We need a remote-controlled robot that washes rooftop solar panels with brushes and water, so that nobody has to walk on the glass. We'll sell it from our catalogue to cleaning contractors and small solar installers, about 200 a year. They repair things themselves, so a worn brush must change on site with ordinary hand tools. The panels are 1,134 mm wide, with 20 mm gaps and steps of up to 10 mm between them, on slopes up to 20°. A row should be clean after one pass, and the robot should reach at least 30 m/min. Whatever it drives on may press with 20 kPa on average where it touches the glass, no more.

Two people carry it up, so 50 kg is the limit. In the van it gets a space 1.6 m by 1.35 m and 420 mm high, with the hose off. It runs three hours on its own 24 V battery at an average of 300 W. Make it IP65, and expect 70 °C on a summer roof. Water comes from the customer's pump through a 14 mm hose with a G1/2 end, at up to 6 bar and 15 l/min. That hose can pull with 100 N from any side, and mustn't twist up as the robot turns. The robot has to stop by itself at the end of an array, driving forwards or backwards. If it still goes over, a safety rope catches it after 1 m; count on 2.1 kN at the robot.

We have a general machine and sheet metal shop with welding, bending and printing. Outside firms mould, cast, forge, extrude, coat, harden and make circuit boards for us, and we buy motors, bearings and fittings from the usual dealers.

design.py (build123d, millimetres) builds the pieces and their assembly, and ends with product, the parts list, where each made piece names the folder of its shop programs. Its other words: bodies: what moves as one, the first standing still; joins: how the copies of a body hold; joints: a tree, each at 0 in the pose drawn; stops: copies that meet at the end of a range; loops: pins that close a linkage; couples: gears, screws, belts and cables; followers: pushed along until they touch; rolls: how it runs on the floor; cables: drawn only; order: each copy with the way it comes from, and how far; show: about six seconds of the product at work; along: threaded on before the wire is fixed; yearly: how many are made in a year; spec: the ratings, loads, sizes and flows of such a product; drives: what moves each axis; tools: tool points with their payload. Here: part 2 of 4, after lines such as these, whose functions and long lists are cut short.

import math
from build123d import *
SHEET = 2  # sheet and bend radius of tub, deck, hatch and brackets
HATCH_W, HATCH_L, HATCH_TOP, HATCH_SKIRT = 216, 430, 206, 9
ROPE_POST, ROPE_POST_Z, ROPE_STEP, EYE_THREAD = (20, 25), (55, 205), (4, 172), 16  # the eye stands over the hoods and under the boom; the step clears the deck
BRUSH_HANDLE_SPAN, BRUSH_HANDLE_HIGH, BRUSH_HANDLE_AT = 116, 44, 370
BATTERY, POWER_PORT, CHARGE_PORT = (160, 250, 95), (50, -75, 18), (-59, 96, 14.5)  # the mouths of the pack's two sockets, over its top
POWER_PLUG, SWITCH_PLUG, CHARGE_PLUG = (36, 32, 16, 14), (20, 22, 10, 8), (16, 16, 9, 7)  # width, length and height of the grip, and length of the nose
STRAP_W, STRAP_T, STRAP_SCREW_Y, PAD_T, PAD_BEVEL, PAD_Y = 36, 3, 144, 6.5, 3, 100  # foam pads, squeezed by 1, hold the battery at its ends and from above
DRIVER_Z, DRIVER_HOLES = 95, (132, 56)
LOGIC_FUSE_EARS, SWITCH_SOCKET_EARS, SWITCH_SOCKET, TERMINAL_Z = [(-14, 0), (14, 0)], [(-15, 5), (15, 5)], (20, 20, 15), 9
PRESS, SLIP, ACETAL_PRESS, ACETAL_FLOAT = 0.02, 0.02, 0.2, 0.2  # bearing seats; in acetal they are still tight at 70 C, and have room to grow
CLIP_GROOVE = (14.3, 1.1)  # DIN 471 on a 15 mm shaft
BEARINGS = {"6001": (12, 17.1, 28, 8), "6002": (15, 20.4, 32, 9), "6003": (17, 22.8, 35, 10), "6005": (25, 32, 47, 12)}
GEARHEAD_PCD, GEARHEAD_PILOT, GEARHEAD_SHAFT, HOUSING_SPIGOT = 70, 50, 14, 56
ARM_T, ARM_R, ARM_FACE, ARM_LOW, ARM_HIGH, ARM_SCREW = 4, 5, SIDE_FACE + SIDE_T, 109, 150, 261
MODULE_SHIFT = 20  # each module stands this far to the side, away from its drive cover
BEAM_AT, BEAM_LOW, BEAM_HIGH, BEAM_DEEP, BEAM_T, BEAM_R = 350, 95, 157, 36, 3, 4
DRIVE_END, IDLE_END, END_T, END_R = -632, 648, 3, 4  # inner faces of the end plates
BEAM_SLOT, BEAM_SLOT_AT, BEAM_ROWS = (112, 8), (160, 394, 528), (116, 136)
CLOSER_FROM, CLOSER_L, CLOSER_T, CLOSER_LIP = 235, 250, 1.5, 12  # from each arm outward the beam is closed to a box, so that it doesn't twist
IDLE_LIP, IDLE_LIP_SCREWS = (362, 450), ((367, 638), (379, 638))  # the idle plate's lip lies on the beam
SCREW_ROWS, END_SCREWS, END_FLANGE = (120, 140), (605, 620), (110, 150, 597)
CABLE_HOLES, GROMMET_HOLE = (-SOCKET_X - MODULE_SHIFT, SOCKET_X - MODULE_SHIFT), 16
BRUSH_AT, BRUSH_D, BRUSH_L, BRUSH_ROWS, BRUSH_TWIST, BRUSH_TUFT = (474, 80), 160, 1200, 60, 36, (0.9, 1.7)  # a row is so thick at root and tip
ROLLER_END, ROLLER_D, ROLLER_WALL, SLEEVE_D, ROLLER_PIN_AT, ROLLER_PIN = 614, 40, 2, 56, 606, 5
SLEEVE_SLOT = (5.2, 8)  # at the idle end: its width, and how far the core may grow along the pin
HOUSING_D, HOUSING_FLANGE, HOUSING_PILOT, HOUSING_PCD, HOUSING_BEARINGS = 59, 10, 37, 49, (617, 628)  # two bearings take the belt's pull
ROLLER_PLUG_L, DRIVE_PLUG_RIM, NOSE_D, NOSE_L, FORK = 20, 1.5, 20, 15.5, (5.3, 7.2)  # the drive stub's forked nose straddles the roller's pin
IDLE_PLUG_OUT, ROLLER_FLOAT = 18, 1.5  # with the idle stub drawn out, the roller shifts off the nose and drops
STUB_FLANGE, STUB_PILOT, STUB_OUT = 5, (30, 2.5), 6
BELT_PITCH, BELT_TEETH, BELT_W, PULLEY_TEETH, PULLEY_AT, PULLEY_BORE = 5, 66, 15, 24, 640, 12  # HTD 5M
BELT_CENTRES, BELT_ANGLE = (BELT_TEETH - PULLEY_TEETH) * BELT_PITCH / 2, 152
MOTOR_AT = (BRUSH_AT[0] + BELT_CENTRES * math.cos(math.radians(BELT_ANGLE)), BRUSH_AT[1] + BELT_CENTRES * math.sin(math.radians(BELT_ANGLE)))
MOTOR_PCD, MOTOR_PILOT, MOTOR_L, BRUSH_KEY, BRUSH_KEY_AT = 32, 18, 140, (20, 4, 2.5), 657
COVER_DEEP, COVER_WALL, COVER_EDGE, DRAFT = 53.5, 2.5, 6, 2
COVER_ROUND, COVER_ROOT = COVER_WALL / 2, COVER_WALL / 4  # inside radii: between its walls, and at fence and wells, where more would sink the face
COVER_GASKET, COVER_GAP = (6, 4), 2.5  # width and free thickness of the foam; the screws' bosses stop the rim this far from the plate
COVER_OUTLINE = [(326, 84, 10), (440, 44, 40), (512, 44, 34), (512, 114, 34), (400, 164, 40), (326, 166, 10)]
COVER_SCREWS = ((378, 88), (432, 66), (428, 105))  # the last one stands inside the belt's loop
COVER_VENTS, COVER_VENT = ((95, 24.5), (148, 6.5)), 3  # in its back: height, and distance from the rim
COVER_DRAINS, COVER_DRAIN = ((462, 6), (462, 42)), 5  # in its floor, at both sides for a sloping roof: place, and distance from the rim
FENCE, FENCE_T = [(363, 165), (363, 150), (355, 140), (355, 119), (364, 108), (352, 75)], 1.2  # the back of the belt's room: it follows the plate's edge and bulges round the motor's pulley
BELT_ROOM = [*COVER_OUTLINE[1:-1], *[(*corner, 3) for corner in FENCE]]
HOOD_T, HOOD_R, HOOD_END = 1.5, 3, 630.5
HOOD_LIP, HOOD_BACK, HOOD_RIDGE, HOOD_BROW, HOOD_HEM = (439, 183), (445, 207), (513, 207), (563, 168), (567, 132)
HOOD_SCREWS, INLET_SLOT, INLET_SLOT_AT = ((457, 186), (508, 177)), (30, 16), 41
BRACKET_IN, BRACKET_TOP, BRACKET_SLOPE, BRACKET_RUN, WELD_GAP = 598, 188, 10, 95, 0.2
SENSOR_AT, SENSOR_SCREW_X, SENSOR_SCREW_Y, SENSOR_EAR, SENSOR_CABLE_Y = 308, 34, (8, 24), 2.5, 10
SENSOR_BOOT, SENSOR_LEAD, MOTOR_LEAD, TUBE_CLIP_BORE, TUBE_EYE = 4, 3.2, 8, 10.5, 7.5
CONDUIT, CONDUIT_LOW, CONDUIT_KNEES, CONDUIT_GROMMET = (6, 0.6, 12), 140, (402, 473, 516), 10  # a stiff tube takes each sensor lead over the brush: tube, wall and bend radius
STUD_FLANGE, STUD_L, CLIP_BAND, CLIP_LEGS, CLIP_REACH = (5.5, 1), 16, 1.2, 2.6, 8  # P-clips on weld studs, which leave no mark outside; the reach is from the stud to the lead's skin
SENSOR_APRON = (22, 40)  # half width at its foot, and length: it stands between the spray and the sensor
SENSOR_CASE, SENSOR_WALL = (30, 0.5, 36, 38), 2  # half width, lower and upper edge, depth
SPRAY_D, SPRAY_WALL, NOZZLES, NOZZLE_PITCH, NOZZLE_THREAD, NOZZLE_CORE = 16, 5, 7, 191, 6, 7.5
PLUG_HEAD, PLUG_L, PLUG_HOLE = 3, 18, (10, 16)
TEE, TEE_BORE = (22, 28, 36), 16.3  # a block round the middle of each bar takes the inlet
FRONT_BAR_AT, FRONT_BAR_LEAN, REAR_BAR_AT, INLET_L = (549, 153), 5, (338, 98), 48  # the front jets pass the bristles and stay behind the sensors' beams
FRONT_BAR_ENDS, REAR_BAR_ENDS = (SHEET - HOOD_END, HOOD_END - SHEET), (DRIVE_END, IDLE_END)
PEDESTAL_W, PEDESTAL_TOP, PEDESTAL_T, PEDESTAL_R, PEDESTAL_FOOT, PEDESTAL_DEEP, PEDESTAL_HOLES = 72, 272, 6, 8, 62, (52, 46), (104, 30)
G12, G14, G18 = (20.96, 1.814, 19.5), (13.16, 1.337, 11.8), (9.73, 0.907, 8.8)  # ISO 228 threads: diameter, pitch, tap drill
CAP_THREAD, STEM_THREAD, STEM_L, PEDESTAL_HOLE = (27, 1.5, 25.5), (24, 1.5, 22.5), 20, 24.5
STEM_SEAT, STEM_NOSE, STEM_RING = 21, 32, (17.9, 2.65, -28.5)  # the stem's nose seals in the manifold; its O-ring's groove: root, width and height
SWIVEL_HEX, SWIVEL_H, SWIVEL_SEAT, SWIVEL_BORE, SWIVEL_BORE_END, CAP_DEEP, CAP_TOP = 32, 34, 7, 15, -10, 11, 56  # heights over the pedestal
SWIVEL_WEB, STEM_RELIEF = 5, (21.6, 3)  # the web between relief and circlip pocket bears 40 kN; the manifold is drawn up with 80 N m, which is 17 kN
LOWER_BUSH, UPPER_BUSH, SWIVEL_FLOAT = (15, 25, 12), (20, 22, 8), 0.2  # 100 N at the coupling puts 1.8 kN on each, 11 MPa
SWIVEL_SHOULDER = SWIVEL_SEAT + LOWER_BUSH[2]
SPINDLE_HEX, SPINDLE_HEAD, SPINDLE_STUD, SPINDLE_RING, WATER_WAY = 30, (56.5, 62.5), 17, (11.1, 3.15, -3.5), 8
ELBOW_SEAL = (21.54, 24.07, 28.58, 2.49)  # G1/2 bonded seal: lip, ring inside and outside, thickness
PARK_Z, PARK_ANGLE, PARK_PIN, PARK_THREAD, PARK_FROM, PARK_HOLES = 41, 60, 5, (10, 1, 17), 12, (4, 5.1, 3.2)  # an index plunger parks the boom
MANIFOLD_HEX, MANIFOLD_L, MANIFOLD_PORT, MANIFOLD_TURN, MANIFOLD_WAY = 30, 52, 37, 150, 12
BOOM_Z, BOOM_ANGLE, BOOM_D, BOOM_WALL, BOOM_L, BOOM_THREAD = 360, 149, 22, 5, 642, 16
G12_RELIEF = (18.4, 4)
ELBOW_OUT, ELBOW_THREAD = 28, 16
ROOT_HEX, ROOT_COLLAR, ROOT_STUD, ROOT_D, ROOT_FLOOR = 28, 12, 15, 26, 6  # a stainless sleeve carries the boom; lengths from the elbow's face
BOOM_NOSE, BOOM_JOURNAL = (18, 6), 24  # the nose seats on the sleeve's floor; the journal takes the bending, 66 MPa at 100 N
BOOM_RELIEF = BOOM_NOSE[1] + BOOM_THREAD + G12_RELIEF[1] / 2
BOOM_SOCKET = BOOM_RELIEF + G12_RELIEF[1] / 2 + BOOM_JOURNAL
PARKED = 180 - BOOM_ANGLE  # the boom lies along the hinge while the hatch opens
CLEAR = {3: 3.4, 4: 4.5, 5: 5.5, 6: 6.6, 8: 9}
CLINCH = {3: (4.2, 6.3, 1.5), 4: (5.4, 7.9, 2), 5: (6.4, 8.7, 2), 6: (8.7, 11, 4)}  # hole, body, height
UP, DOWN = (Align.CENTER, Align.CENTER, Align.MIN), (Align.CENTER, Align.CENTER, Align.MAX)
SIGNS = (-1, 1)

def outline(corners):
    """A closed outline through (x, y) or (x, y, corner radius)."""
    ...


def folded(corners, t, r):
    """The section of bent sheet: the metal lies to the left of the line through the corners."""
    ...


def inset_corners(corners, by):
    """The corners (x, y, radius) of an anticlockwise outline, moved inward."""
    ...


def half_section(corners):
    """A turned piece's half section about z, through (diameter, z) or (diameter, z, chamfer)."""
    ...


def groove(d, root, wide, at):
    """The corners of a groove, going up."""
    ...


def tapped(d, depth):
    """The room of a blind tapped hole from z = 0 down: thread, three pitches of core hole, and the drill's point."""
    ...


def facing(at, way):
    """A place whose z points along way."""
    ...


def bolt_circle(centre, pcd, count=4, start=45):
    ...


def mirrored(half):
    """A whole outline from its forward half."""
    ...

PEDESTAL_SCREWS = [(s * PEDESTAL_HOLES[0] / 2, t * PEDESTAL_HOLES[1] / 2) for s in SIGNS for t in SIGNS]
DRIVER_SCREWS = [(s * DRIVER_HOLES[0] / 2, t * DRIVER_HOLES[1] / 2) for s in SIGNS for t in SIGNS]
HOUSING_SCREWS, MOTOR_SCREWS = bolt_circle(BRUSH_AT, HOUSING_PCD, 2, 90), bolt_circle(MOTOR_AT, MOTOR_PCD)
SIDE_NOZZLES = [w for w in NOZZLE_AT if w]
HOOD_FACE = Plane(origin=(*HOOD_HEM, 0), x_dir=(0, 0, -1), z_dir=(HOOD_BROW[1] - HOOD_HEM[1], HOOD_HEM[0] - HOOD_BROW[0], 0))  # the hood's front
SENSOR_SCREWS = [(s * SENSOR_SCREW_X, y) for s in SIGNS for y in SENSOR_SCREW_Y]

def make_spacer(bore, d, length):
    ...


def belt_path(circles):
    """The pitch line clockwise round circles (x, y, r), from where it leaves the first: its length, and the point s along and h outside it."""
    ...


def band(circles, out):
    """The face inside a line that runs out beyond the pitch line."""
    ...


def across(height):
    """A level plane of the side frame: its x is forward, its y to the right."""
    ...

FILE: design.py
def make_beam():
    tips = BEAM_AT + BEAM_DEEP
    with BuildPart() as beam:
        extrude(Plane.XY.offset(DRIVE_END) * folded([(tips, BEAM_HIGH), (BEAM_AT, BEAM_HIGH), (BEAM_AT, BEAM_LOW), (tips, BEAM_LOW)], BEAM_T, BEAM_R), amount=IDLE_END - DRIVE_END, dir=(0, 0, 1))
        with BuildSketch(Plane((BEAM_AT, 0, 0), x_dir=(0, 0, 1), z_dir=(-1, 0, 0))):  # the web
            with Locations(*[(s * w, h) for s in SIGNS for w in BEAM_SLOT_AT for h in BEAM_ROWS]):
                RectangleRounded(*BEAM_SLOT, 2)
            with Locations(*[(s * w, h) for s in SIGNS for w in END_SCREWS for h in SCREW_ROWS]):
                Circle(CLEAR[5] / 2)
            with Locations(*[(s * ARM_SCREW - MODULE_SHIFT, h) for s in SIGNS for h in SCREW_ROWS]):
                Circle(CLINCH[6][0] / 2)
            with Locations(*[(w, BEAM_ROWS[0]) for w in CABLE_HOLES]):
                Circle(GROMMET_HOLE / 2)  # grommets
        extrude(amount=-BEAM_T, mode=Mode.SUBTRACT)
        for height, d in ((BEAM_HIGH, CLEAR[5]), (BEAM_LOW + BEAM_T, 11)):  # the handle's screws, and the key's way to them
            with BuildSketch(across(height)):
                with Locations(*[(BRUSH_HANDLE_AT, s * BRUSH_HANDLE_SPAN / 2) for s in SIGNS]):
                    Circle(d / 2)
            extrude(amount=-BEAM_T, mode=Mode.SUBTRACT)
        with BuildSketch(across(BEAM_HIGH)):  # for the idle plate's lip: its screws, and room for its bend
            with Locations(*[(x, -w) for x, w in IDLE_LIP_SCREWS]):
                Circle(CLEAR[4] / 2)
            with Locations((IDLE_LIP[0] - 2, -IDLE_END)):
                Rectangle(BEAM_DEEP, 2 * END_R, align=(Align.MIN, Align.CENTER))
        extrude(amount=-BEAM_T, mode=Mode.SUBTRACT)
    return beam.part


def make_beam_closer():
    """A shallow channel that is bonded between the beam's flanges."""
    back, low, high = BEAM_AT + BEAM_DEEP, BEAM_LOW + BEAM_T + 0.1, BEAM_HIGH - BEAM_T - 0.1
    with BuildPart() as closer:
        extrude(folded([(back - CLOSER_LIP, low), (back, low), (back, high), (back - CLOSER_LIP, high)], CLOSER_T, CLOSER_T), amount=CLOSER_L, dir=(0, 0, 1))
        with Locations(*[facing((back, h, SENSOR_AT - CLOSER_FROM), (1, 0, 0)) for h in (CONDUIT_LOW, BEAM_LOW + BEAM_HIGH - CONDUIT_LOW)]):  # whichever way up, one takes the conduit and the other drains
            Hole(CONDUIT_GROMMET / 2, CLOSER_T)
    return closer.part


def conduit_corners():
    """From inside the closer, up under the hood's roof, down behind the spray bar and on to the sensor's boot."""
    roof = HOOD_RIDGE[1] - HOOD_T - STUD_FLANGE[1] - CLIP_BAND - CONDUIT[0] / 2
    behind = [HOOD_FACE.from_local_coords((0, SENSOR_CABLE_Y, -SENSOR_BOOT - back)) for back in (22, 3)]
    return [(BEAM_AT + BEAM_DEEP - 8, CONDUIT_LOW, 0), *[(x, h, 0) for x, h in zip(CONDUIT_KNEES, (CONDUIT_LOW, roof, roof))], *[(p.X, p.Y, 0) for p in behind]]


def make_sensor_conduit():
    (d, wall, bend), corners = CONDUIT, conduit_corners()
    with BuildPart() as conduit:
        with BuildLine():
            path = FilletPolyline(*corners, radius=bend)
        with BuildSketch(Plane(origin=corners[0], z_dir=(1, 0, 0))):
            Circle(d / 2)
            Circle(d / 2 - wall, mode=Mode.SUBTRACT)
        sweep(path=path)
    return conduit.part


END_ROOT = BEAM_AT + BEAM_T + END_T + END_R  # where an end plate's flange leaves the flat
END_NOTCH = [(END_ROOT + 2, END_FLANGE[1]), (END_ROOT, END_FLANGE[1]), (END_ROOT, END_FLANGE[0]), (END_ROOT + 2, END_FLANGE[0]), (END_ROOT + 2, END_FLANGE[0] - 3), (COVER_OUTLINE[0][0], END_FLANGE[0] - 3, 5)]


def end_flange(end):
    """The flange of an end plate that lies inside the beam's web. Its M5 threads are only 3 long, but strip at 12 kN, and the screws break at 10."""
    s, web = math.copysign(1, end), BEAM_AT + BEAM_T
    line = [(END_ROOT + 1, -end - s * END_T), (web, -end - s * END_T), (web, -s * END_FLANGE[2])][::-int(s)]
    with BuildPart() as flange:
        extrude(across(END_FLANGE[0]) * folded(line, END_T, END_R), amount=END_FLANGE[1] - END_FLANGE[0], dir=(0, 1, 0))
        with Locations(*[facing((web, h, s * w), (-1, 0, 0)) for w in END_SCREWS for h in SCREW_ROWS]):
            Hole(5 / 2, END_T)
    return flange.part


def bearing_openings(pilot, screw):
    with BuildSketch() as openings:
        with Locations(BRUSH_AT):
            Circle(pilot / 2 + 0.15)
        with Locations(*HOUSING_SCREWS):
            Circle(screw / 2)
        with Locations(REAR_BAR_AT):
            Circle(CLEAR[5] / 2)
    return openings.sketch


def make_drive_plate():
    with BuildPart() as plate:
        with BuildSketch(Plane.XY.offset(DRIVE_END)):
            add(outline([*COVER_OUTLINE[:-1], (END_ROOT + 2, COVER_OUTLINE[-1][1] - 1), *END_NOTCH]))
            add(bearing_openings(HOUSING_PILOT, CLEAR[5]), mode=Mode.SUBTRACT)
            with Locations(MOTOR_AT):  # the motor slides to tighten the belt
                SlotCenterToCenter(2, MOTOR_PILOT + 0.3, rotation=BELT_ANGLE, mode=Mode.SUBTRACT)
            with Locations(*MOTOR_SCREWS):
                SlotCenterToCenter(2, CLEAR[4], rotation=BELT_ANGLE, mode=Mode.SUBTRACT)
            with Locations(*COVER_SCREWS):
                Circle(4 / 2, mode=Mode.SUBTRACT)
        extrude(amount=-END_T)
        add(end_flange(DRIVE_END))
    return plate.part


def make_idle_plate():
    (back, front), root = IDLE_LIP, BEAM_HIGH - END_R
    with BuildPart() as plate:
        with BuildSketch(Plane.XY.offset(IDLE_END)):
            add(outline([(COVER_OUTLINE[0][0], 84, 8), (420, 46, 40), (508, 46, 30), (508, 100, 30), (front + 12, root - 2), (front, root - 2), (front, root), (back, root), *END_NOTCH]))
            add(bearing_openings(STUB_PILOT[0], 5), mode=Mode.SUBTRACT)
        extrude(amount=END_T)
        add(end_flange(IDLE_END))
        top = folded([(IDLE_END + END_T, root - 1), (IDLE_END + END_T, BEAM_HIGH + END_T), (HOOD_END + 1, BEAM_HIGH + END_T)], END_T, END_R)  # closes the gap to the hood bracket
        extrude(Plane((back, 0, 0), x_dir=(0, 0, 1), z_dir=(-1, 0, 0)) * top, amount=front - back, dir=(1, 0, 0))
        with Locations(*[facing((x, BEAM_HIGH + END_T, w), (0, 1, 0)) for x, w in IDLE_LIP_SCREWS]):
            Hole(CLEAR[4] / 2, END_T)
    return plate.part


def make_bracket(side):
    """A channel that rises from the beam's web to the hood. Both cheeks stand on the beam and are welded to the face; the outer one carries the hood's cap."""
    front, slope = BEAM_AT - SHEET, math.radians(BRACKET_SLOPE)
    along = Vector(math.cos(slope), math.sin(slope))
    top = lambda s, down=0: (front + s * along.X + down * along.Y, BRACKET_TOP + s * along.Y - down * along.X)
    zone, low, start = 2 * SHEET, BEAM_HIGH, 5
    cheek = [top(BRACKET_RUN, zone), top(start, zone), top(start, zone + 1), (BEAM_AT + WELD_GAP, top(start, zone + 1)[1] - 1), (BEAM_AT + WELD_GAP, low)]
    with BuildPart() as bracket:
        end = Plane(origin=top(start), x_dir=(0, 0, 1), z_dir=-along)
        extrude(end * folded([(HOOD_END, -zone - 1), (HOOD_END, 0), (BRACKET_IN, 0), (BRACKET_IN, -zone - 1)], SHEET, SHEET), amount=BRACKET_RUN - start, dir=along)
        extrude(Plane.XY.offset(BRACKET_IN) * outline([*cheek, (405, low, 10), top(BRACKET_RUN, 18)]), amount=SHEET, dir=(0, 0, 1))
        extrude(Plane.XY.offset(HOOD_END) * outline([*cheek, (498, low, 30), (544, 141, 6), (560, 141, 3), (560, 164, 3), (512, 199, 10), top(BRACKET_RUN, zone + 2)]), amount=SHEET, dir=(0, 0, -1))
        extrude(Plane.XY.offset(BRACKET_IN + zone + 1) * folded([top(start + 1), top(0), (front, BRACKET_TOP - 8)], SHEET, SHEET), amount=HOOD_END - BRACKET_IN - 2 * zone - 2, dir=(0, 0, 1))
        with BuildSketch(Plane((front, 0, 0), x_dir=(0, 0, 1), z_dir=(-1, 0, 0))):  # the face on the beam
            with Locations(((BRACKET_IN + HOOD_END) / 2, (END_FLANGE[0] + BRACKET_TOP - 5) / 2)):
                RectangleRounded(HOOD_END - BRACKET_IN, BRACKET_TOP - 5 - END_FLANGE[0], 2)
            with Locations(*[(w, h) for w in END_SCREWS for h in SCREW_ROWS]):
                Circle(CLEAR[5] / 2, mode=Mode.SUBTRACT)
        extrude(amount=-SHEET)
        with BuildSketch(Plane((*top(BRACKET_RUN / 2 + 2), (BRACKET_IN + HOOD_END) / 2), x_dir=along, z_dir=(-along.Y, along.X, 0))):
            SlotOverall(72, 9)
        extrude(amount=-SHEET, mode=Mode.SUBTRACT)
        with BuildSketch(Plane.XY.offset(HOOD_END)):
            with Locations(*HOOD_SCREWS):
                Circle(CLINCH[4][0] / 2)
            with Locations(FRONT_BAR_AT):
                Circle(CLEAR[5] / 2)
        extrude(amount=-SHEET, mode=Mode.SUBTRACT)
        if side < 0:
            mirror(about=Plane.XY, mode=Mode.REPLACE)
    return bracket.part


def make_left_bracket():
    return make_bracket(1)


def make_right_bracket():
    return make_bracket(-1)


def make_hood():
    slope = (Vector(HOOD_BROW) - Vector(HOOD_RIDGE)).normalized()
    with BuildPart() as hood:
        extrude(folded([HOOD_HEM, HOOD_BROW, HOOD_RIDGE, HOOD_BACK, HOOD_LIP], HOOD_T, HOOD_R), amount=HOOD_END, both=True)
        with Locations(*[(HOOD_BACK[0] + 5, HOOD_BACK[1], s * HOOD_END) for s in SIGNS]):  # the lip is notched round the brackets
            Box(20, 60, 2 * (HOOD_END - BRACKET_IN + 1), align=(Align.MAX, Align.CENTER, Align.CENTER), mode=Mode.SUBTRACT)
        with BuildSketch(Plane(Vector(HOOD_RIDGE) + slope * INLET_SLOT_AT, x_dir=slope, z_dir=(-slope.Y, slope.X, 0))):
            SlotOverall(*INLET_SLOT)
        extrude(amount=-HOOD_T, mode=Mode.SUBTRACT)
        with BuildSketch(HOOD_FACE):
            with GridLocations(2 * SENSOR_AT, 0, 2, 1):
                with Locations(*SENSOR_SCREWS):
                    Circle(CLINCH[3][0] / 2)
                with Locations((0, SENSOR_CABLE_Y)):
                    Circle(8 / 2)  # sensor lead
        extrude(amount=-HOOD_T, mode=Mode.SUBTRACT)
    return hood.part


def make_hood_cap():
    bend = HOOD_R + HOOD_T
    with BuildPart() as cap:
        with BuildSketch():
            add(outline([(*HOOD_HEM, 1.5), (*HOOD_BROW, bend), (*HOOD_RIDGE, bend), (*HOOD_BACK, bend), (HOOD_BACK[0], 170, 4), (497, 161, 40)]))
            with Locations(*HOOD_SCREWS):
                Circle(CLEAR[4] / 2, mode=Mode.SUBTRACT)
            with Locations(FRONT_BAR_AT):
                Circle(CLEAR[5] / 2, mode=Mode.SUBTRACT)
        extrude(amount=HOOD_T)
    return cap.part


def sensor_case(inset):
    """The housing's outside, or with an inset its room."""
    lean, (half, low, high, deep) = math.tan(math.radians(DRAFT)), SENSOR_CASE
    side = [(low + inset, 0), (high - inset, 0), (high - inset - 7 * lean, 7, 4), (high - 6 - inset, deep - inset, 5 - inset), (low + inset + (deep - inset) * lean, deep - inset, 3 - inset)]
    with BuildPart() as case:
        extrude(Plane.YZ * outline(side), amount=half, both=True)
        extrude(Plane.XZ * outline(mirrored([(half - inset, 0), (half - inset - (deep + 1) * lean, deep + 1)])), amount=high, both=True, mode=Mode.INTERSECT)
        fillet([e for cheek in case.faces().sort_by(Axis.X)[::len(case.faces()) - 1] for e in cheek.edges() if e.center().Z > 0.1], SENSOR_WALL + 0.6 - inset)
    return case.part


def make_sensor_housing():
    """Its back lies on the hood's front; the sensor slides in from behind and looks down."""
    with BuildPart() as housing:
        add(sensor_case(0))
        with BuildSketch():
            with Locations((0, sum(SENSOR_SCREW_Y) / 2)):
                RectangleRounded(2 * SENSOR_SCREW_X + 10, 27, 4)
            add(outline(mirrored([(SENSOR_APRON[0], -SENSOR_APRON[1], 5), (SENSOR_CASE[0], SENSOR_SCREW_Y[0])])))
            with Locations(*SENSOR_SCREWS):
                Circle(CLEAR[3] / 2, mode=Mode.SUBTRACT)
        extrude(amount=SENSOR_EAR)
        with BuildPart(mode=Mode.SUBTRACT):
            add(sensor_case(SENSOR_WALL))
            for y, tip in ((12, 28.3), (20.7, 22)):  # two ribs hold the sensor
                extrude(Plane.YZ * outline([(y - 0.5, tip), (y + 0.5, tip), (y + 0.75, SENSOR_CASE[3]), (y - 0.75, SENSOR_CASE[3])]), amount=SENSOR_CASE[0], both=True, mode=Mode.SUBTRACT)
        with BuildSketch(Plane.XZ):
            with GridLocations(24, 0, 2, 1):
                add(outline(mirrored([(9.2, 0), (8.2, 26.4, 7.5)])))
        extrude(amount=-SENSOR_CASE[1] - 2 * SENSOR_WALL, mode=Mode.SUBTRACT)
    return housing.part


def cover_holes():
    """The place and diameter of each vent and drain."""
    vents = [(facing((COVER_OUTLINE[0][0], height, -deep), (-1, 0, 0)), COVER_VENT) for height, deep in COVER_VENTS]
    return vents + [(facing((x, COVER_OUTLINE[1][1], -deep), (0, -1, 0)), COVER_DRAIN) for x, deep in COVER_DRAINS]


def make_drive_cover(holes=True):
    """z = 0 is its rim, and the cover stands out toward -z."""
    well, grow, inside = 8.4 / 2, COVER_DEEP * math.tan(math.radians(1)), COVER_DEEP - COVER_WALL
    with BuildPart() as cover:
        extrude(outline(COVER_OUTLINE), amount=-COVER_DEEP, taper=DRAFT)
        chamfer(cover.edges().group_by(Axis.Z)[0], COVER_EDGE)
        with BuildPart(mode=Mode.SUBTRACT) as room:
            with BuildSketch():
                add(outline(COVER_OUTLINE))
                offset(amount=-COVER_WALL)
            extrude(amount=-inside, taper=DRAFT)
            chamfer(room.edges().group_by(Axis.Z)[0], COVER_EDGE - 1.5)
            fillet(room.edges().filter_by(Plane.XY).filter_by(lambda e: e.center().Z < -inside / 2), COVER_ROUND)
            fence = extrude(Pos(FENCE_T, 0) * folded(FENCE, FENCE_T, 2), amount=COVER_DEEP, dir=(0, 0, -1), taper=-0.5, mode=Mode.SUBTRACT)
            fillet(room.edges().filter_by(lambda e: e.center().Z < -1 and fence.distance_to(e @ 0.5) < 0.01), COVER_ROOT)
        with Locations(*[(*at, COVER_GAP) for at in COVER_SCREWS]):  # wells for the screws
            Cone(well + 1.8 + grow, well + 1.8, COVER_GAP + inside + 1, align=DOWN)
        fillet(cover.edges().filter_by(GeomType.CIRCLE).filter_by(lambda e: e.is_closed and abs(e.center().Z + inside) < 0.01), COVER_ROOT)
        with Locations(*COVER_SCREWS):
            Hole(CLEAR[4] / 2)
        with Locations(*COVER_SCREWS):
            Cone(well + grow, well, COVER_DEEP, align=DOWN, mode=Mode.SUBTRACT)
        fillet(cover.edges().filter_by(GeomType.CIRCLE).filter_by(lambda e: e.is_closed and abs(e.radius - well) < 0.01), COVER_ROOT)
        for place, d in cover_holes() if holes else ():
            with Locations(place):
                Hole(d / 2, 2 * COVER_WALL)
    return cover.part


def make_cover_gasket():
    """It is stuck to the drive plate, under the cover's rim and fence."""
    wide, thick = COVER_GASKET
    with BuildPart() as gasket:
        with BuildSketch():
            add(outline(BELT_ROOM))
            add(outline(inset_corners(BELT_ROOM, wide)), mode=Mode.SUBTRACT)
        extrude(amount=thick)
    return gasket.part


def make_brush_housing():
    """z = 0 lies on the drive plate, and its pilot stands in the plate's hole. A 6002 slides in from each end, up to the rib between them."""
    (_, _, d, wide), (first, second) = BEARINGS["6002"], (-DRIVE_END - at for at in HOUSING_BEARINGS)
    seat, rib, high, low = d + SLIP, 28, first + 0.5, second - wide - 0.5
    with BuildPart() as housing:
        revolve(half_section([(seat, low, 0.5), (HOUSING_PILOT, low, 0.5), (HOUSING_PILOT, 0), (HOUSING_D, 0, 0.5), (HOUSING_D, HOUSING_FLANGE, 0.5), (ROLLER_D, HOUSING_FLANGE), (ROLLER_D, high, 0.5), (seat, high, 0.5),
                              (seat, first - wide), (rib, first - wide), (rib, second), (seat, second)]), Axis.Z)
        with GridLocations(0, HOUSING_PCD, 1, 2):
            Hole(5 / 2)
    return housing.part


def make_roller_tube():
    with BuildPart() as tube:
        Cylinder(ROLLER_D / 2, 2 * ROLLER_END)
        Hole(ROLLER_D / 2 - ROLLER_WALL)
        with Locations(*[facing((0, 0, s * ROLLER_PIN_AT), (1, 0, 0)) for s in SIGNS]):
            Hole(ROLLER_PIN / 2)
    return tube.part


def make_roller_plug(end):
    """Bonded and pinned in the tube; z runs outward from the tube's end."""
    plug = ROLLER_D - 2 * ROLLER_WALL - 0.2
    with BuildPart() as piece:
        revolve(half_section([(0, -ROLLER_PLUG_L), (plug, -ROLLER_PLUG_L, 1), (plug, 0), (ROLLER_D, 0), *end]), Axis.Z)
        with Locations(facing((0, 0, ROLLER_PIN_AT - ROLLER_END), (1, 0, 0))):
            Hole(ROLLER_PIN / 2)
    return piece.part


NOSE_ROOT = HOUSING_BEARINGS[0] - ROLLER_END
IDLE_SEAT = IDLE_PLUG_OUT - BEARINGS["6002"][3]
DRIVE_CLIP = HOUSING_BEARINGS[1] + BEARINGS["6002"][3] - ROLLER_END


def make_drive_plug():
    floor = NOSE_ROOT - NOSE_L - 1
    return make_roller_plug([(ROLLER_D, DRIVE_PLUG_RIM, 0.3), (NOSE_D, DRIVE_PLUG_RIM, 1), (NOSE_D, floor), (0, floor)])


def make_idle_plug():
    seat, recess, floor = BEARINGS["6002"][2] - PRESS, 26, IDLE_SEAT - 2
    return make_roller_plug([(ROLLER_D, IDLE_PLUG_OUT, 0.5), (seat, IDLE_PLUG_OUT, 0.5), (seat, IDLE_SEAT), (recess, IDLE_SEAT), (recess, floor), (0, floor)])


def make_drive_stub():
    """z runs outward from the roller's end: forked nose, journal with a DIN 471 groove, and the pulley's seat."""
    nose, tip, journal, (root, wide) = NOSE_D - 0.2, NOSE_ROOT - NOSE_L, BEARINGS["6002"][0] + PRESS / 2, CLIP_GROOVE
    seat, end = PULLEY_AT - ROLLER_END, PULLEY_AT + 30 - ROLLER_END
    with BuildPart() as stub:
        revolve(half_section([(0, tip), (nose, tip, 1), (nose, NOSE_ROOT, 0.3), (journal, NOSE_ROOT), (journal, DRIVE_CLIP), (root, DRIVE_CLIP), (root, DRIVE_CLIP + wide), (journal, DRIVE_CLIP + wide), (journal, seat, 0.5),
                              (PULLEY_BORE - SLIP, seat), (PULLEY_BORE - SLIP, end, 0.5), (0, end)]), Axis.Z)
        with Locations((0, 0, tip)):
            Box(NOSE_D, *FORK, align=UP, mode=Mode.SUBTRACT)
        with BuildSketch(Plane((PULLEY_BORE / 2 - BRUSH_KEY[2], 0, BRUSH_KEY_AT - ROLLER_END), x_dir=(0, 0, 1), z_dir=(1, 0, 0))):  # DIN 6885 keyway
            SlotOverall(*BRUSH_KEY[:2])
        extrude(amount=BRUSH_KEY[1], mode=Mode.SUBTRACT)
    return stub.part


def make_idle_stub():
    """It stands still, and the roller's bearing floats on its journal; z = 0 is the idle plate's outer face. Its end is pressed through the flange, and is a grip to draw it out by."""
    bore, plate = BEARINGS["6002"][0], IDLE_END + END_T - ROLLER_END
    tip, shoulder, end = IDLE_SEAT + 0.5 - plate, IDLE_PLUG_OUT + ROLLER_FLOAT - plate, STUB_FLANGE + STUB_OUT
    with BuildPart() as stub:
        revolve(half_section([(0, tip), (bore - SLIP, tip, 1), (bore - SLIP, shoulder), (NOSE_D, shoulder, 0.3), (NOSE_D, -STUB_PILOT[1], 0.3), (bore + 0.04, -STUB_PILOT[1]), (bore + 0.04, end, 0.8), (0, end)]), Axis.Z)
    return stub.part


def make_stub_flange():
    (pilot, deep), bore = STUB_PILOT, BEARINGS["6002"][0]
    with BuildPart() as flange:
        revolve(half_section([(bore, -deep, 0.5), (pilot, -deep, 0.5), (pilot, 0), (HOUSING_D, 0, 0.3), (HOUSING_D, STUB_FLANGE, 1), (bore, STUB_FLANGE)]), Axis.Z)
        with GridLocations(0, HOUSING_PCD, 1, 2):
            Hole(CLEAR[5] / 2)
    return flange.part


def drilled(d, depth):
    """The room of a drilled hole from z = 0 down, with the drill's point."""
    return make_round([(0, 0), (d, 0), (d, -depth), (0, -depth - 0.3 * d)])


def make_spray_bar(ends):
    """Along z, with the nozzles' Rp 1/8 threads toward -y; a cross hole in the middle opens into the tee."""
    start, end, bore = ends[0] + PLUG_HEAD, ends[1] - PLUG_HEAD, SPRAY_D - 2 * SPRAY_WALL
    with BuildPart() as bar:
        with BuildSketch(Plane.XY.offset(start)):
            Circle(SPRAY_D / 2)
            Circle(bore / 2, mode=Mode.SUBTRACT)
        extrude(amount=end - start)
        with Locations(facing((0, 0, start), (0, 0, -1)), (0, 0, end)):
            add(drilled(*PLUG_HOLE), mode=Mode.SUBTRACT)
        with Locations(*[facing((0, -SPRAY_D / 2, w), (0, -1, 0)) for w in SIDE_NOZZLES]):
            add(drilled(G18[2], NOZZLE_CORE), mode=Mode.SUBTRACT)
            Hole(G18[0] / 2, NOZZLE_THREAD)
        with Locations(facing((0, 0, 0), (0, 1, 0))):
            Hole(bore / 2)
    return bar.part


def make_spray_tee():
    """Slid along the bare bar and welded all round at both ends: Rp 1/8 for the inlet above and for the middle nozzle below."""
    with BuildPart() as tee:
        Box(*TEE)
        Hole(TEE_BORE / 2)
        with Locations(facing((0, 0, 0), (0, 1, 0))):
            Hole(G18[0] / 2)
    return tee.part


def make_front_spray_bar():
    return make_spray_bar(FRONT_BAR_ENDS)


def make_rear_spray_bar():
    return make_spray_bar(REAR_BAR_ENDS)

def make_bar_plug():
    shank = PLUG_HOLE[0] - 0.15
    with BuildPart() as plug:
        revolve(half_section([(0, -PLUG_L), (shank, -PLUG_L, 0.6), (shank, -PLUG_HEAD), (SPRAY_D, -PLUG_HEAD), (SPRAY_D, 0, 0.5), (0, 0)]), Axis.Z)
        add(tapped(5, 11), mode=Mode.SUBTRACT)
    return plug.part


# ================================================================ water swivel
def make_pedestal():
    high, half, zone = PEDESTAL_TOP - HATCH_TOP, PEDESTAL_W / 2 - PEDESTAL_T, PEDESTAL_T + PEDESTAL_R + 1
    foot, head = (d / 2 for d in PEDESTAL_DEEP)
    with BuildPart() as pedestal:
        extrude(Plane.XZ * folded([(-PEDESTAL_FOOT, 0), (-half, 0), (-half, high - PEDESTAL_T), (half, high - PEDESTAL_T), (half, 0), (PEDESTAL_FOOT, 0)], PEDESTAL_T, PEDESTAL_R), amount=foot, both=True)
        extrude(Plane.YZ * outline(mirrored([(foot, 0), (foot, zone), (head, high - zone), (head, high)])), amount=PEDESTAL_FOOT, both=True, mode=Mode.INTERSECT)
        fillet([e for e in pedestal.edges().filter_by(Axis.Z) if abs(e.center().X) > PEDESTAL_FOOT - 1], 6)
        with Locations(*[(x, y, PEDESTAL_T) for x, y in PEDESTAL_SCREWS]):
            Hole(CLEAR[5] / 2, PEDESTAL_T)
        Hole(PEDESTAL_HOLE / 2)
    return pedestal.part


def hexagon(flats, turn=30):
    with BuildSketch() as sketch:
        RegularPolygon(flats / 2, 6, major_radius=False, rotation=turn)
    return sketch.sketch


def make_manifold():
    """Screws onto the swivel from below and clamps the pedestal; z = 0 is its top. Under the thread lies the seat of the stem's O-ring, and a G1/4 port faces each way along y."""
    (thread, pitch, core), low, floor = STEM_THREAD, -MANIFOLD_PORT - 2, PEDESTAL_T - STEM_NOSE - 1
    end = PEDESTAL_T - STEM_L - 1.5 * pitch
    with BuildPart() as manifold:
        extrude(hexagon(MANIFOLD_HEX, 0), amount=MANIFOLD_L, dir=(0, 0, -1))
        add(make_round([(0, 0), (thread, 0), (thread, end), (core, end), (core, end - 2.5), (STEM_SEAT, end - 4.5), (STEM_SEAT, floor), (MANIFOLD_WAY, floor), (MANIFOLD_WAY, low), (0, low - 0.3 * MANIFOLD_WAY)]), mode=Mode.SUBTRACT)
        with Locations(facing((0, 0, -MANIFOLD_PORT), (0, 1, 0))):
            Hole(G14[0] / 2)
    return manifold.part


def make_swivel_housing():
    """z = 0 lies on the pedestal. Inside: the O-ring's bore with its long lead-in, room for the circlip, the lower bush's seat and the cap's thread."""
    seat, thread, nose, way, (relief, wide) = LOWER_BUSH[1], SWIVEL_H - CAP_DEEP, STEM_SEAT - 0.1, SWIVEL_BORE - 0.5, STEM_RELIEF
    with BuildPart() as housing:
        extrude(Plane.XY.offset(-STEM_NOSE) * hexagon(SWIVEL_HEX, 0), amount=SWIVEL_H + STEM_NOSE, dir=(0, 0, 1))
        revolve(half_section([(WATER_WAY, -STEM_NOSE), (nose, -STEM_NOSE, 0.6), *groove(nose, *STEM_RING), (nose, -STEM_L), (STEM_THREAD[0], 1.5 - STEM_L), (STEM_THREAD[0], -wide / 2), (relief + wide, -wide / 2), (relief + wide, 0), (40, 0), (40, 10),
                              (31.5, 10), (31.5, SWIVEL_H, 0.5), (CAP_THREAD[0], SWIVEL_H), (CAP_THREAD[0], thread), (CAP_THREAD[2], thread), (CAP_THREAD[2], SWIVEL_SHOULDER + 1), (seat, SWIVEL_SHOULDER),
                              (seat, SWIVEL_SEAT), (22.8, SWIVEL_SEAT), (22.8, SWIVEL_WEB), (SWIVEL_BORE + 2.5, SWIVEL_WEB), (SWIVEL_BORE, SWIVEL_WEB - 3.5), (SWIVEL_BORE, SWIVEL_BORE_END), (way, SWIVEL_BORE_END), (way, SWIVEL_BORE_END - 1),
                              (WATER_WAY, SWIVEL_BORE_END - 1 - 0.3 * (way - WATER_WAY))]), Axis.Z, mode=Mode.INTERSECT)
        with Locations((0, 0, -wide / 2)):
            Torus((relief + wide) / 2, wide / 2, mode=Mode.SUBTRACT)
    return housing.part


def make_swivel_cap():
    """Its flange seats on the housing; it carries the upper bush, and its nose keeps the lower one down against the water. The plunger's thread faces +y."""
    nose, thread, bore, (_, seat, deep) = SWIVEL_SHOULDER + SWIVEL_FLOAT, SWIVEL_H - CAP_DEEP + 1, UPPER_BUSH[0] + 0.6, UPPER_BUSH
    with BuildPart() as cap:
        extrude(Plane.XY.offset(nose) * hexagon(SWIVEL_HEX, 0), amount=CAP_TOP - nose, dir=(0, 0, 1))
        revolve(half_section([(bore, nose, 0.3), (24.4, nose, 0.3), (24.4, thread - 0.3), (CAP_THREAD[0], thread + 1), (CAP_THREAD[0], SWIVEL_H - 3), (24.6, SWIVEL_H - 3), (24.6, SWIVEL_H), (40, SWIVEL_H), (40, CAP_TOP),
                              (seat, CAP_TOP, 0.5), (seat, CAP_TOP - deep), (bore, CAP_TOP - deep)]), Axis.Z, mode=Mode.INTERSECT)
        with Locations(facing((0, SWIVEL_HEX / 2, PARK_Z), (0, 1, 0))):
            Hole(PARK_THREAD[0] / 2, SWIVEL_HEX / 2)
    return cap.part


def park_places():
    """The plunger's holes in the spindle. Wherever the elbow comes tight, one of them parks the boom along the hinge or ahead of it."""
    return [Rot(0, 0, PARK_ANGLE - PARKED + 360 * k / PARK_HOLES[0]) * facing((UPPER_BUSH[0] / 2, 0, PARK_Z), (1, 0, 0)) for k in range(PARK_HOLES[0])]


def make_swivel_spindle():
    """Hollow, with the O-ring's groove low down, a DIN 471 groove under the lower bush and G1/2 on top; its shoulder rests on that bush, and the elbow is drawn down on its head."""
    lower, upper, nose, (under, over), (relief, wide) = LOWER_BUSH[0] - 0.08, UPPER_BUSH[0] - 0.04, SWIVEL_BORE - 0.8, SPINDLE_HEAD, G12_RELIEF
    low, top, clip = SPINDLE_RING[2] - 4, over + SPINDLE_STUD, SWIVEL_SEAT - SWIVEL_FLOAT
    with BuildPart() as spindle:
        extrude(Plane.XY.offset(low) * hexagon(SPINDLE_HEX, 0), amount=top - low, dir=(0, 0, 1))
        revolve(half_section([(WATER_WAY, low), (nose, low, 0.6), *groove(nose, *SPINDLE_RING), (nose, SWIVEL_WEB - 2), (lower, SWIVEL_WEB - 1), *groove(lower, *CLIP_GROOVE, clip - CLIP_GROOVE[1] / 2), (lower, SWIVEL_SHOULDER),
                              (upper, SWIVEL_SHOULDER, 0.5), (upper, under), (40, under), (40, over), (relief, over), (relief, over + wide), (G12[0], over + wide), (G12[0], top, 1.4), (WATER_WAY, top)]), Axis.Z, mode=Mode.INTERSECT)
        with Locations(*park_places()):
            add(drilled(*PARK_HOLES[1:]), mode=Mode.SUBTRACT)
    return spindle.part


def make_lower_bush():
    return make_spacer(LOWER_BUSH[0], LOWER_BUSH[1] - 0.08, LOWER_BUSH[2])


def make_boom_root():
    """z = 0 is drawn onto the elbow's face with 60 N m. Inside, from the mouth: a plain socket for the boom's journal, G1/2, and the floor for its nose."""
    (thread, pitch, core), (relief, wide), mouth = G12, G12_RELIEF, ROOT_FLOOR + BOOM_SOCKET
    first, last = ROOT_FLOOR + BOOM_NOSE[1] - 3, ROOT_FLOOR + BOOM_RELIEF
    with BuildPart() as root:
        extrude(Plane.XY.offset(-ROOT_STUD) * hexagon(ROOT_HEX, 0), amount=ROOT_STUD + mouth, dir=(0, 0, 1))
        revolve(half_section([(WATER_WAY, -ROOT_STUD), (thread, -ROOT_STUD, 1.4), (thread, -wide / 2), (relief + wide, -wide / 2), (relief + wide, 0), (40, 0), (40, ROOT_COLLAR), (ROOT_D, ROOT_COLLAR), (ROOT_D, mouth, 0.8),
                              (BOOM_D, mouth, 0.5), (BOOM_D, last), (thread, last), (thread, first), (core, first), (core, ROOT_FLOOR), (WATER_WAY, ROOT_FLOOR)]), Axis.Z, mode=Mode.INTERSECT)
        with Locations((0, 0, -wide / 2)):
            Torus((relief + wide) / 2, wide / 2, mode=Mode.SUBTRACT)
    return root.part


def make_boom():
    """G1/2 at both ends, with round reliefs. The inner thread lies deep in the root's sleeve, behind a journal that is set in retaining compound."""
    bore, journal, (relief, wide), (nose, lead) = BOOM_D - 2 * BOOM_WALL, BOOM_D - 0.05, G12_RELIEF, BOOM_NOSE
    outer = BOOM_L - BOOM_THREAD - wide / 2
    with BuildPart() as boom:
        revolve(half_section([(bore, 0), (nose, 0, 0.5), (nose, lead), (G12[0], lead + 1.5), (G12[0], BOOM_RELIEF), (journal, BOOM_RELIEF), (journal, BOOM_SOCKET + 1), (BOOM_D, BOOM_SOCKET + 1),
                              (BOOM_D, outer), (G12[0], outer), (G12[0], BOOM_L, 1.4), (bore, BOOM_L)]), Axis.Z)
        with Locations((0, 0, BOOM_RELIEF), (0, 0, outer)):
            Torus((relief + wide) / 2, wide / 2, mode=Mode.SUBTRACT)
    return boom.part


# ================================================================ bought: fasteners and bearings
def make_round(corners):
    with BuildPart() as piece:
        revolve(half_section(corners), Axis.Z)
    return piece.part


def make_screw(kind, d, length):
    """ISO 4762, ISO 7380, ISO 10642 or ISO 4017; the shank points to -z."""
    key = {"ISO4762": {3: 2.5, 4: 3, 5: 4, 6: 5, 8: 6}}.get(kind, {3: 2, 4: 2.5, 5: 3, 6: 4, 8: 5})[d]
    tip = [(0, -length), (d, -length, min(0.12 * d, 0.6))]
    with BuildPart() as screw:
        if kind == "ISO4017":
            flats, top = {4: (7, 2.8), 8: (13, 5.3)}[d]
            revolve(half_section([*tip, (d, 0), (0, 0)]), Axis.Z)
            extrude(hexagon(flats), amount=top, dir=(0, 0, 1))
        else:
            if kind == "ISO4762":
                head, top = {3: 5.5, 4: 7, 5: 8.5, 6: 10, 8: 13}[d], d
                revolve(half_section([*tip, (d, 0), (head, 0), (head, top, d / 10), (0, top)]), Axis.Z)
            elif kind == "ISO7380":
                head, top = {3: 5.7, 4: 7.6, 5: 9.5, 6: 10.5, 8: 14}[d], 0.55 * d
                revolve(half_section([*tip, (d, 0), (head, 0), (head, 0.15 * top), (0.9 * head, 0.4 * top), (0.7 * head, 0.75 * top), (0.46 * head, top), (0, top)]), Axis.Z)
            else:
                top = 0
                revolve(half_section([*tip, (d, -0.62 * d), (2.24 * d, 0), (0, 0)]), Axis.Z)
            extrude(Plane.XY.offset(top) * hexagon(key), amount=0.45 * d, dir=(0, 0, -1), mode=Mode.SUBTRACT)
    return screw.part


def make_nut(d, flats, high, ring=0):
    with BuildPart() as nut:
        extrude(hexagon(flats), amount=high, dir=(0, 0, 1))
        if ring:
            Cylinder(0.47 * flats, high + ring, align=UP)
        Hole(d / 2)
    return nut.part


def make_ring(bore, d, thick):
    return make_round([(bore, 0), (d, 0), (d, thick), (bore, thick)])


def make_clinch_nut(d):
    hole, body, high = CLINCH[d]
    return make_round([(d, -0.9), (hole, -0.9), (hole, 0), (body, 0), (body, high), (d, high)])


def make_inner_ring(bearing):
    bore, ring, _, wide = BEARINGS[bearing]
    return make_ring(bore, ring, wide)


def make_outer_ring(bearing):
    _, ring, d, wide = BEARINGS[bearing]
    return make_round([(ring + 0.1, 0), (d, 0, 0.3), (d, wide, 0.3), (ring + 0.1, wide)])


def make_key(length, wide):
    """DIN 6885 A, standing on z = 0 and lying along x."""
    with BuildPart() as key:
        with BuildSketch():
            SlotOverall(length, wide)
        extrude(amount=wide)
        chamfer(key.faces().sort_by(Axis.Z)[0].edges() + key.faces().sort_by(Axis.Z)[-1].edges(), 0.3 if wide > 4 else 0.2)
    return key.part


def make_grommet(hole, bore, panel, flange, thick=2):
    with BuildPart() as grommet:
        with Locations((0, 0, thick / 2), (0, 0, -panel - thick / 2)):
            Cylinder(flange / 2, thick)
        fillet(grommet.edges(), 0.8)
        Cylinder(hole / 2, panel, align=DOWN)
        Hole(bore / 2)
        fillet(grommet.edges().filter_by(GeomType.CIRCLE).filter_by(lambda e: abs(e.radius - bore / 2) < 0.01), 0.4)
    return grommet.part


def make_o_ring(bore, cord):
    with BuildPart() as ring:
        Torus((bore + cord) / 2, cord / 2)
    return ring.part


def make_seal_lip():
    lip, ring, _, thick = ELBOW_SEAL
    return make_round([(lip, 0.3 * thick), (lip + 0.6, -0.37), (lip + 1.2, -0.37), (ring, 0), (ring, thick), (lip + 1.2, thick + 0.37), (lip + 0.6, thick + 0.37), (lip, 0.7 * thick)])


def make_plunger_pin():
    """The index plunger's pin and knob, drawn back in their rest position; z = 0 is the end of its body's thread."""
    knob = PARK_THREAD[2] + 6.3 + PARK_PIN
    return make_round([(0, 0), (PARK_PIN - 0.03, 0, 0.4), (PARK_PIN - 0.03, knob), (13, knob), (13, knob + 7), (21, knob + 12), (21, knob + 16), (13, knob + 20), (0, knob + 20)])


def make_circlip():
    with BuildPart() as clip:
        with BuildSketch():
            Circle(9.4)
            Circle(CLIP_GROOVE[0] / 2, mode=Mode.SUBTRACT)
            Rectangle(3.3, 10, align=(Align.CENTER, Align.MAX), mode=Mode.SUBTRACT)
        extrude(amount=1)
    return clip.part


def make_pivot_screw():
    """ISO 7379, 8 x 10, M6."""
    with BuildPart() as screw:
        revolve(half_section([(0, -11), (6, -11, 0.6), (6, 0), (7.96, 0), (7.96, 10), (13, 10), (13, 15.5, 0.6), (0, 15.5)]), Axis.Z)
        extrude(Plane.XY.offset(15.5) * hexagon(4), amount=3.3, dir=(0, 0, -1), mode=Mode.SUBTRACT)
    return screw.part


def make_rope_eye():
    with BuildPart() as eye:
        revolve(half_section([(0, -EYE_THREAD), (8, -EYE_THREAD, 0.7), (8, 0), (20, 0), (20, 3), (14, 7), (0, 7)]), Axis.Z)
        with Locations(facing((0, 0, 19), (1, 0, 0))):
            Torus(14, 4)
    return eye.part


# ================================================================ bought: drives
def make_track_gearhead():
    """60 mm planetary gearhead; z = 0 is its flange."""
    with BuildPart() as gearhead:
        with BuildSketch():
            RectangleRounded(62, 62, 4)
        extrude(amount=-10)
        revolve(half_section([(0, -58), (60, -58), (60, 0), (GEARHEAD_PILOT, 0), (GEARHEAD_PILOT, 5, 0.5), (40, 5), (40, 4), (17.2, 4), (17.2, -12), (0, -12)]), Axis.Z)
        Cylinder(17.2 / 2, 12, align=DOWN, mode=Mode.SUBTRACT)
        with BuildSketch(Plane.XY.offset(-58)):
            RectangleRounded(60, 60, 6)
        extrude(amount=-14)
        with Locations(*bolt_circle((0, 0), GEARHEAD_PCD)):
            Hole(5 / 2, 10)
    return gearhead.part


def make_track_motor():
    with BuildPart() as motor:
        with BuildSketch(Plane.XY.offset(-72)) as case:
            Rectangle(60, 60)
            chamfer(case.vertices(), 7)
        extrude(amount=-70)
        with Locations((-34, 0, -128)):  # socket for phases and Hall sensors
            Box(12, 18, 18)
    return motor.part


def make_track_brake():
    """Spring brake and encoder under one cap."""
    with BuildPart() as brake:
        revolve(half_section([(0, -180), (48, -180, 2), (48, -168), (57, -168, 1), (57, -142), (0, -142)]), Axis.Z)
        with Locations((31, 0, -155)):
            Box(12, 12, 12)
    return brake.part


def make_motor_shaft(d, end, collar, shoulder, key, key_at):
    with BuildPart() as shaft:
        revolve(half_section([(0, -11.9), (collar, -11.9), (collar, shoulder), (d - 0.02, shoulder), (d - 0.02, end, 0.5), (0, end)]), Axis.Z)
        with BuildSketch(Plane((d / 2 - key[2], 0, key_at), x_dir=(0, 0, 1), z_dir=(1, 0, 0))):
            SlotOverall(*key[:2])
        extrude(amount=key[1], mode=Mode.SUBTRACT)
    return shaft.part


def make_brush_motor():
    """42 mm planetary gearhead and brushless motor; z = 0 is its face."""
    with BuildPart() as motor:
        revolve(half_section([(0, -MOTOR_L), (42, -MOTOR_L, 1.5), (42, -52), (40, -52), (40, -50), (42, -50), (42, 0, 0.5), (MOTOR_PILOT, 0), (MOTOR_PILOT, 2.5), (14.2, 2.5), (14.2, -12), (0, -12)]), Axis.Z)
        with Locations(*bolt_circle((0, 0), MOTOR_PCD)):
            Hole(4 / 2, 8)
    return motor.part


def make_pulley():
    """HTD 5M, 24 teeth, bore 12 with keyway; the teeth lie low and the hub on top."""
    with BuildSketch() as groove:
        Polygon((0.3, 1.63), (-2.16, 1.53), (-2.16, -1.53), (0.3, -1.63), align=None)
        fillet(groove.vertices().sort_by(Axis.X)[:2], 1.48)
    with BuildPart() as pulley:
        with BuildSketch():
            Circle(37.05 / 2)
            with PolarLocations(37.05 / 2, PULLEY_TEETH):
                add(groove.sketch, mode=Mode.SUBTRACT)
        extrude(amount=20)
        with Locations((0, 0, 0), (0, 0, 18.5)):
            Cylinder(21, 1.5, align=UP)
        Cylinder(27 / 2, 28, align=UP)
        Hole(12 / 2)
        Box(7.8, BRUSH_KEY[1], 28, align=(Align.MIN, Align.CENTER, Align.MIN), mode=Mode.SUBTRACT)
        with Locations(facing((0, 0, 24), (1, 0, 0))):
            Cylinder(5 / 2, 14, align=UP, mode=Mode.SUBTRACT)
    return pulley.part


def make_set_screw():
    with BuildPart() as screw:
        revolve(half_section([(0, -6), (5, -6, 0.6), (5, 0, 0.3), (0, 0)]), Axis.Z)
        extrude(hexagon(2.5), amount=2.5, dir=(0, 0, -1), mode=Mode.SUBTRACT)
    return screw.part


def make_brush_belt():
    r = PULLEY_TEETH * BELT_PITCH / (2 * math.pi)
    circles, tooth = [(0, 0, r), (BELT_CENTRES, 0, r)], [(0.58, -2.5), (1.07, -2.18), (1.44, -1.54), (1.8, -0.57)]
    _, point = belt_path(circles)
    with BuildPart() as belt:
        with BuildSketch():
            add(band(circles, 1.17))
            Polygon(*[point(k * BELT_PITCH + s, h) for k in range(BELT_TEETH) for s, h in [(-s, h) for s, h in tooth[::-1]] + tooth][::-1], align=None, mode=Mode.SUBTRACT)
        extrude(amount=BELT_W / 2, both=True)
    return belt.part


def make_bristle_sleeve():
    """Nylon bristles in helical rows on a plastic core. The pin at the drive end holds it; the other lies in an open slot."""
    pitch, corners = 2 * math.pi / BRUSH_ROWS, []
    for k in range(BRUSH_ROWS):
        corners += [(r * math.cos(pitch * k + s * w / 2 / r), r * math.sin(pitch * k + s * w / 2 / r)) for s in SIGNS for r, w in ((SLEEVE_D / 2, BRUSH_TUFT[0]), (BRUSH_D / 2, BRUSH_TUFT[1]))[::-s]]
    with BuildSketch(Plane.XY.offset(-BRUSH_L / 2)) as rows:
        Polygon(*corners, align=None)
    with BuildPart() as sleeve:
        add(Solid.extrude_linear_with_rotation(rows.face(), (0, 0, -BRUSH_L / 2), (0, 0, BRUSH_L), BRUSH_TWIST))
        with Locations(*[(0, 0, s * (ROLLER_END + BRUSH_L / 2) / 2) for s in SIGNS]):  # the core's bare ends
            Cylinder(SLEEVE_D / 2 - 0.5, ROLLER_END - BRUSH_L / 2)
        Hole(ROLLER_D / 2 + 0.15)
        with Locations(facing((0, 0, -ROLLER_PIN_AT), (1, 0, 0))):
            Hole(ROLLER_PIN / 2)
        with BuildSketch(Plane.YZ):
            SlotCenterPoint((0, ROLLER_END), (0, ROLLER_PIN_AT - SLEEVE_SLOT[1]), SLEEVE_SLOT[0])
        extrude(amount=BRUSH_D, both=True, mode=Mode.SUBTRACT)
    return sleeve.part


# ================================================================ bought: electrics
def plug_nose(size, grip=0):
    """Its bevelled corners key it; y = 0 is the socket's mouth."""
    wide, _, high, long = size
    with BuildPart() as nose:
        with BuildSketch(Plane.XZ) as section:
            Rectangle(wide - 4 + grip, high - 3 + grip)
            chamfer(section.vertices().group_by(Axis.X)[0], 2)
        extrude(amount=long)
    return nose.part


def make_power_plug(size):
    """Two poles; its leads leave along +y."""
    with BuildPart() as plug:
        Box(*size[:3], align=(Align.CENTER, Align.MIN, Align.CENTER))
        add(plug_nose(size, grip=0.04))  # a push fit, which a hand parts
    return plug.part


def battery_ports():
    return [Pos(x, y, BATTERY[2] + z) * Rot(0, 0, turn) for (x, y, z), turn in ((POWER_PORT, 90), (CHARGE_PORT, 0))]


def make_battery():
    with BuildPart() as battery:
        with BuildSketch():
            RectangleRounded(*BATTERY[:2], 8)
        extrude(amount=BATTERY[2])
        chamfer(battery.edges().group_by(Axis.Z)[0], 2)
        for port, size in zip(battery_ports(), (POWER_PLUG, CHARGE_PLUG)):  # shrouded sockets for the power and, fused, for the charger
            with Locations(port * Pos(0, 0, size[2] / 2 + 2)):
                Box(size[0] + 4, 2 * size[3], port.position.Z - BATTERY[2] + size[2] / 2 + 2, align=(Align.CENTER, Align.MAX, Align.MAX))
            add(port * plug_nose(size), mode=Mode.SUBTRACT)
        with Locations(*[(s * 50, 0, BATTERY[2]) for s in SIGNS]):  # lifting grips
            Box(16, 100, 20, align=UP)
            Box(16, 84, 16, align=UP, mode=Mode.SUBTRACT)
    return battery.part


def make_battery_pad():
    with BuildPart() as pad:
        Box(STRAP_W, STRAP_W, PAD_T, align=UP)
        chamfer(pad.edges().group_by(Axis.Z)[-1], PAD_BEVEL)
    return pad.part


def make_weld_stud():
    """ISO 13918 PT, M4; its flange lies on the sheet at z = 0."""
    (flange, thick), neck = STUD_FLANGE, 3.5
    return make_round([(0, 0), (flange, 0), (flange, thick, 0.25), (neck, thick), (neck, 2), (4, 2), (4, STUD_L, 0.4), (0, STUD_L)])


def make_p_clip(d):
    """A nylon band, drawn shut round a lead of diameter d. It lies on z = 0 with its hole on the z axis, and the lead runs along y at -x."""
    eye, high = -CLIP_REACH - d / 2, CLIP_BAND + d / 2
    with BuildPart() as clip:
        with BuildSketch(Plane.XZ):
            with Locations((eye, 0)):
                Rectangle(5 - eye, CLIP_LEGS, align=(Align.MIN, Align.MIN))
            with Locations((eye, high)):
                Circle(high)
                Circle(d / 2, mode=Mode.SUBTRACT)
        extrude(amount=5, both=True)
        fillet(clip.edges().filter_by(Axis.Z).group_by(Axis.X)[-1], 4)
        Hole(4.4 / 2)
    return clip.part


def make_tube_clip(bore, eye):
    """Its base sticks to z = 0, and the tube runs along x."""
    half = bore / 2 + 1.25
    with BuildPart() as clip:
        Box(16, 14, 1.5, align=UP)
        extrude(Plane.YZ * outline(mirrored([(half, 0), (half, eye + half, half - 0.5)])), amount=3, both=True)
        with Locations(facing((0, 0, eye), (1, 0, 0))):
            Hole(bore / 2)
    return clip.part


def make_driver():
    """Two brushless channels on a plate; z = 0 is its back, the plugs are at both ends."""
    with BuildPart() as driver:
        with BuildSketch():
            RectangleRounded(DRIVER_HOLES[0] + 12, DRIVER_HOLES[1] + 14, 3)
            with Locations(*DRIVER_SCREWS):
                Circle(CLEAR[4] / 2, mode=Mode.SUBTRACT)
        extrude(amount=3)
        Box(100, 66, 30, align=UP)
        with Locations((0, 0, 18)):
            Box(112, 44, 16)
        with Locations((0, 0, 30)):
            with GridLocations(8, 0, 11, 1):
                Box(4, 66, 8, mode=Mode.SUBTRACT)
    return driver.part


def make_shelf_unit(size, ears, terminals, aside=0):
    """Fuse holder, contactor, terminal block or radio: a case with two screw ears and its terminals, which may lie aside along y."""
    with BuildPart() as unit:
        Box(*size, align=UP)
        chamfer(unit.edges().group_by(Axis.Z)[-1], 1.5)
        with BuildSketch():
            with Locations(*ears):
                RectangleRounded(10, 10, 2)
                Circle(CLEAR[3] / 2, mode=Mode.SUBTRACT)
        extrude(amount=2.5)
        with Locations((0, aside, TERMINAL_Z)):
            Box(*terminals)
    return unit.part


def make_switch_socket():
    with BuildPart() as socket:
        add(make_shelf_unit(SWITCH_SOCKET, SWITCH_SOCKET_EARS, (26, 6, 6)))
        with Locations((0, SWITCH_SOCKET[1] / 2, TERMINAL_Z)):
            add(plug_nose(SWITCH_PLUG), mode=Mode.SUBTRACT)
    return socket.part


def make_panel_part(corners, flats=0, hex_from=0, hex_to=0):
    """A round fitting, with a hexagon where a spanner holds it."""
    with BuildPart() as part:
        revolve(half_section(corners), Axis.Z)
        if flats:
            with BuildSketch(Plane.XY.offset(hex_from)):
                add(hexagon(flats))
                Circle(flats / 2 - 1, mode=Mode.SUBTRACT)
            extrude(amount=hex_to - hex_from)
    return part.part


def make_contact_block():
    with BuildPart() as block:
        Box(36, 36, 42, align=DOWN)
        Hole(22 / 2, 12)
    return block.part


def make_socket(d):
    return make_round([(0, -13), (d, -13), (d, 0), (d + 4, 0), (d + 4, 2), (d, 2), (d, 8, 0.5), (0, 8)])


def make_plug(d):
    """An angled plug; its nut screws onto the socket, and its lead leaves along -y."""
    with BuildPart() as plug:
        revolve(half_section([(d, 0), (d + 4, 0, 0.5), (d + 4, 10, 0.5), (d - 3, 10), (d - 3, 27, 2), (0, 27), (0, 6.5), (d, 6.5)]), Axis.Z)
        with Locations(facing((0, 0, 18.5), (0, -1, 0))):
            Cylinder(d / 2 - 4, 14, align=UP)
    return plug.part


def make_edge_sensor():
    with BuildPart() as sensor:
        with Locations((0, 11.7, 0)):
            Box(48, 16, 28, align=UP)
        with Locations(*[facing((s * 12, 4, 18), (0, -1, 0)) for s in SIGNS]):
            Cylinder(8, 3.5, align=UP)
        with Locations((0, SENSOR_CABLE_Y, 0)):  # the lead's rubber boot passes the hood
            Cylinder(7 / 2, SENSOR_BOOT, align=DOWN)
    return sensor.part


# ================================================================ bought: water fittings, latch and hinge
def make_elbow(size, down, out, thread):
    """Female elbow: one port looks down -z, the other along +x."""
    with BuildPart() as elbow:
        with Locations((0, 0, size / 2)):
            Cylinder(size / 2, down + size / 2, align=DOWN)
        fillet(elbow.edges().sort_by(Axis.Z)[-1], 4)
        with Locations(facing((0, 0, 0), (1, 0, 0))):
            Cylinder(size / 2 - 1.5, out, align=UP)
        extrude(Plane.YZ.offset(out) * hexagon(size - 1), amount=out - size / 2 - 3, dir=(-1, 0, 0))
        for way, reach in (((0, 0, -1), down), ((1, 0, 0), out)):
            with Locations(facing(Vector(way) * reach, way)):
                Cylinder(thread / 2, ELBOW_THREAD, align=DOWN, mode=Mode.SUBTRACT)
                Cylinder(6, reach + 6, align=DOWN, mode=Mode.SUBTRACT)
    return elbow.part


def make_hose_coupling():
    """The ferrule is crimped on the hose in five rings."""
    crimps = [corner for k in range(5) for corner in groove(20, 18.6, 3, 50.5 + 8 * k)]
    return make_panel_part([(G12[0], 0), (25.5, 0), (25.5, 6), (25, 6), (25, 18), (20, 18), (20, 33), (22, 33), (22, 35), (15, 35), (15, 43), (20, 43, 1), *crimps, (20, 90, 1),
                            (14.2, 90), (14.2, 51), (9, 51), (9, 14.5), (G12[0], 14.5)], 26, 0, 6)


def make_coupling_nut():
    with BuildPart() as nut:
        revolve(half_section([(25, 0), (33, 0, 2), (33, 27, 2), (20, 27), (20, 12), (25, 12)]), Axis.Z)
        with PolarLocations(18, 10):
            Cylinder(2.5, 27, align=UP, mode=Mode.SUBTRACT)
    return nut.part
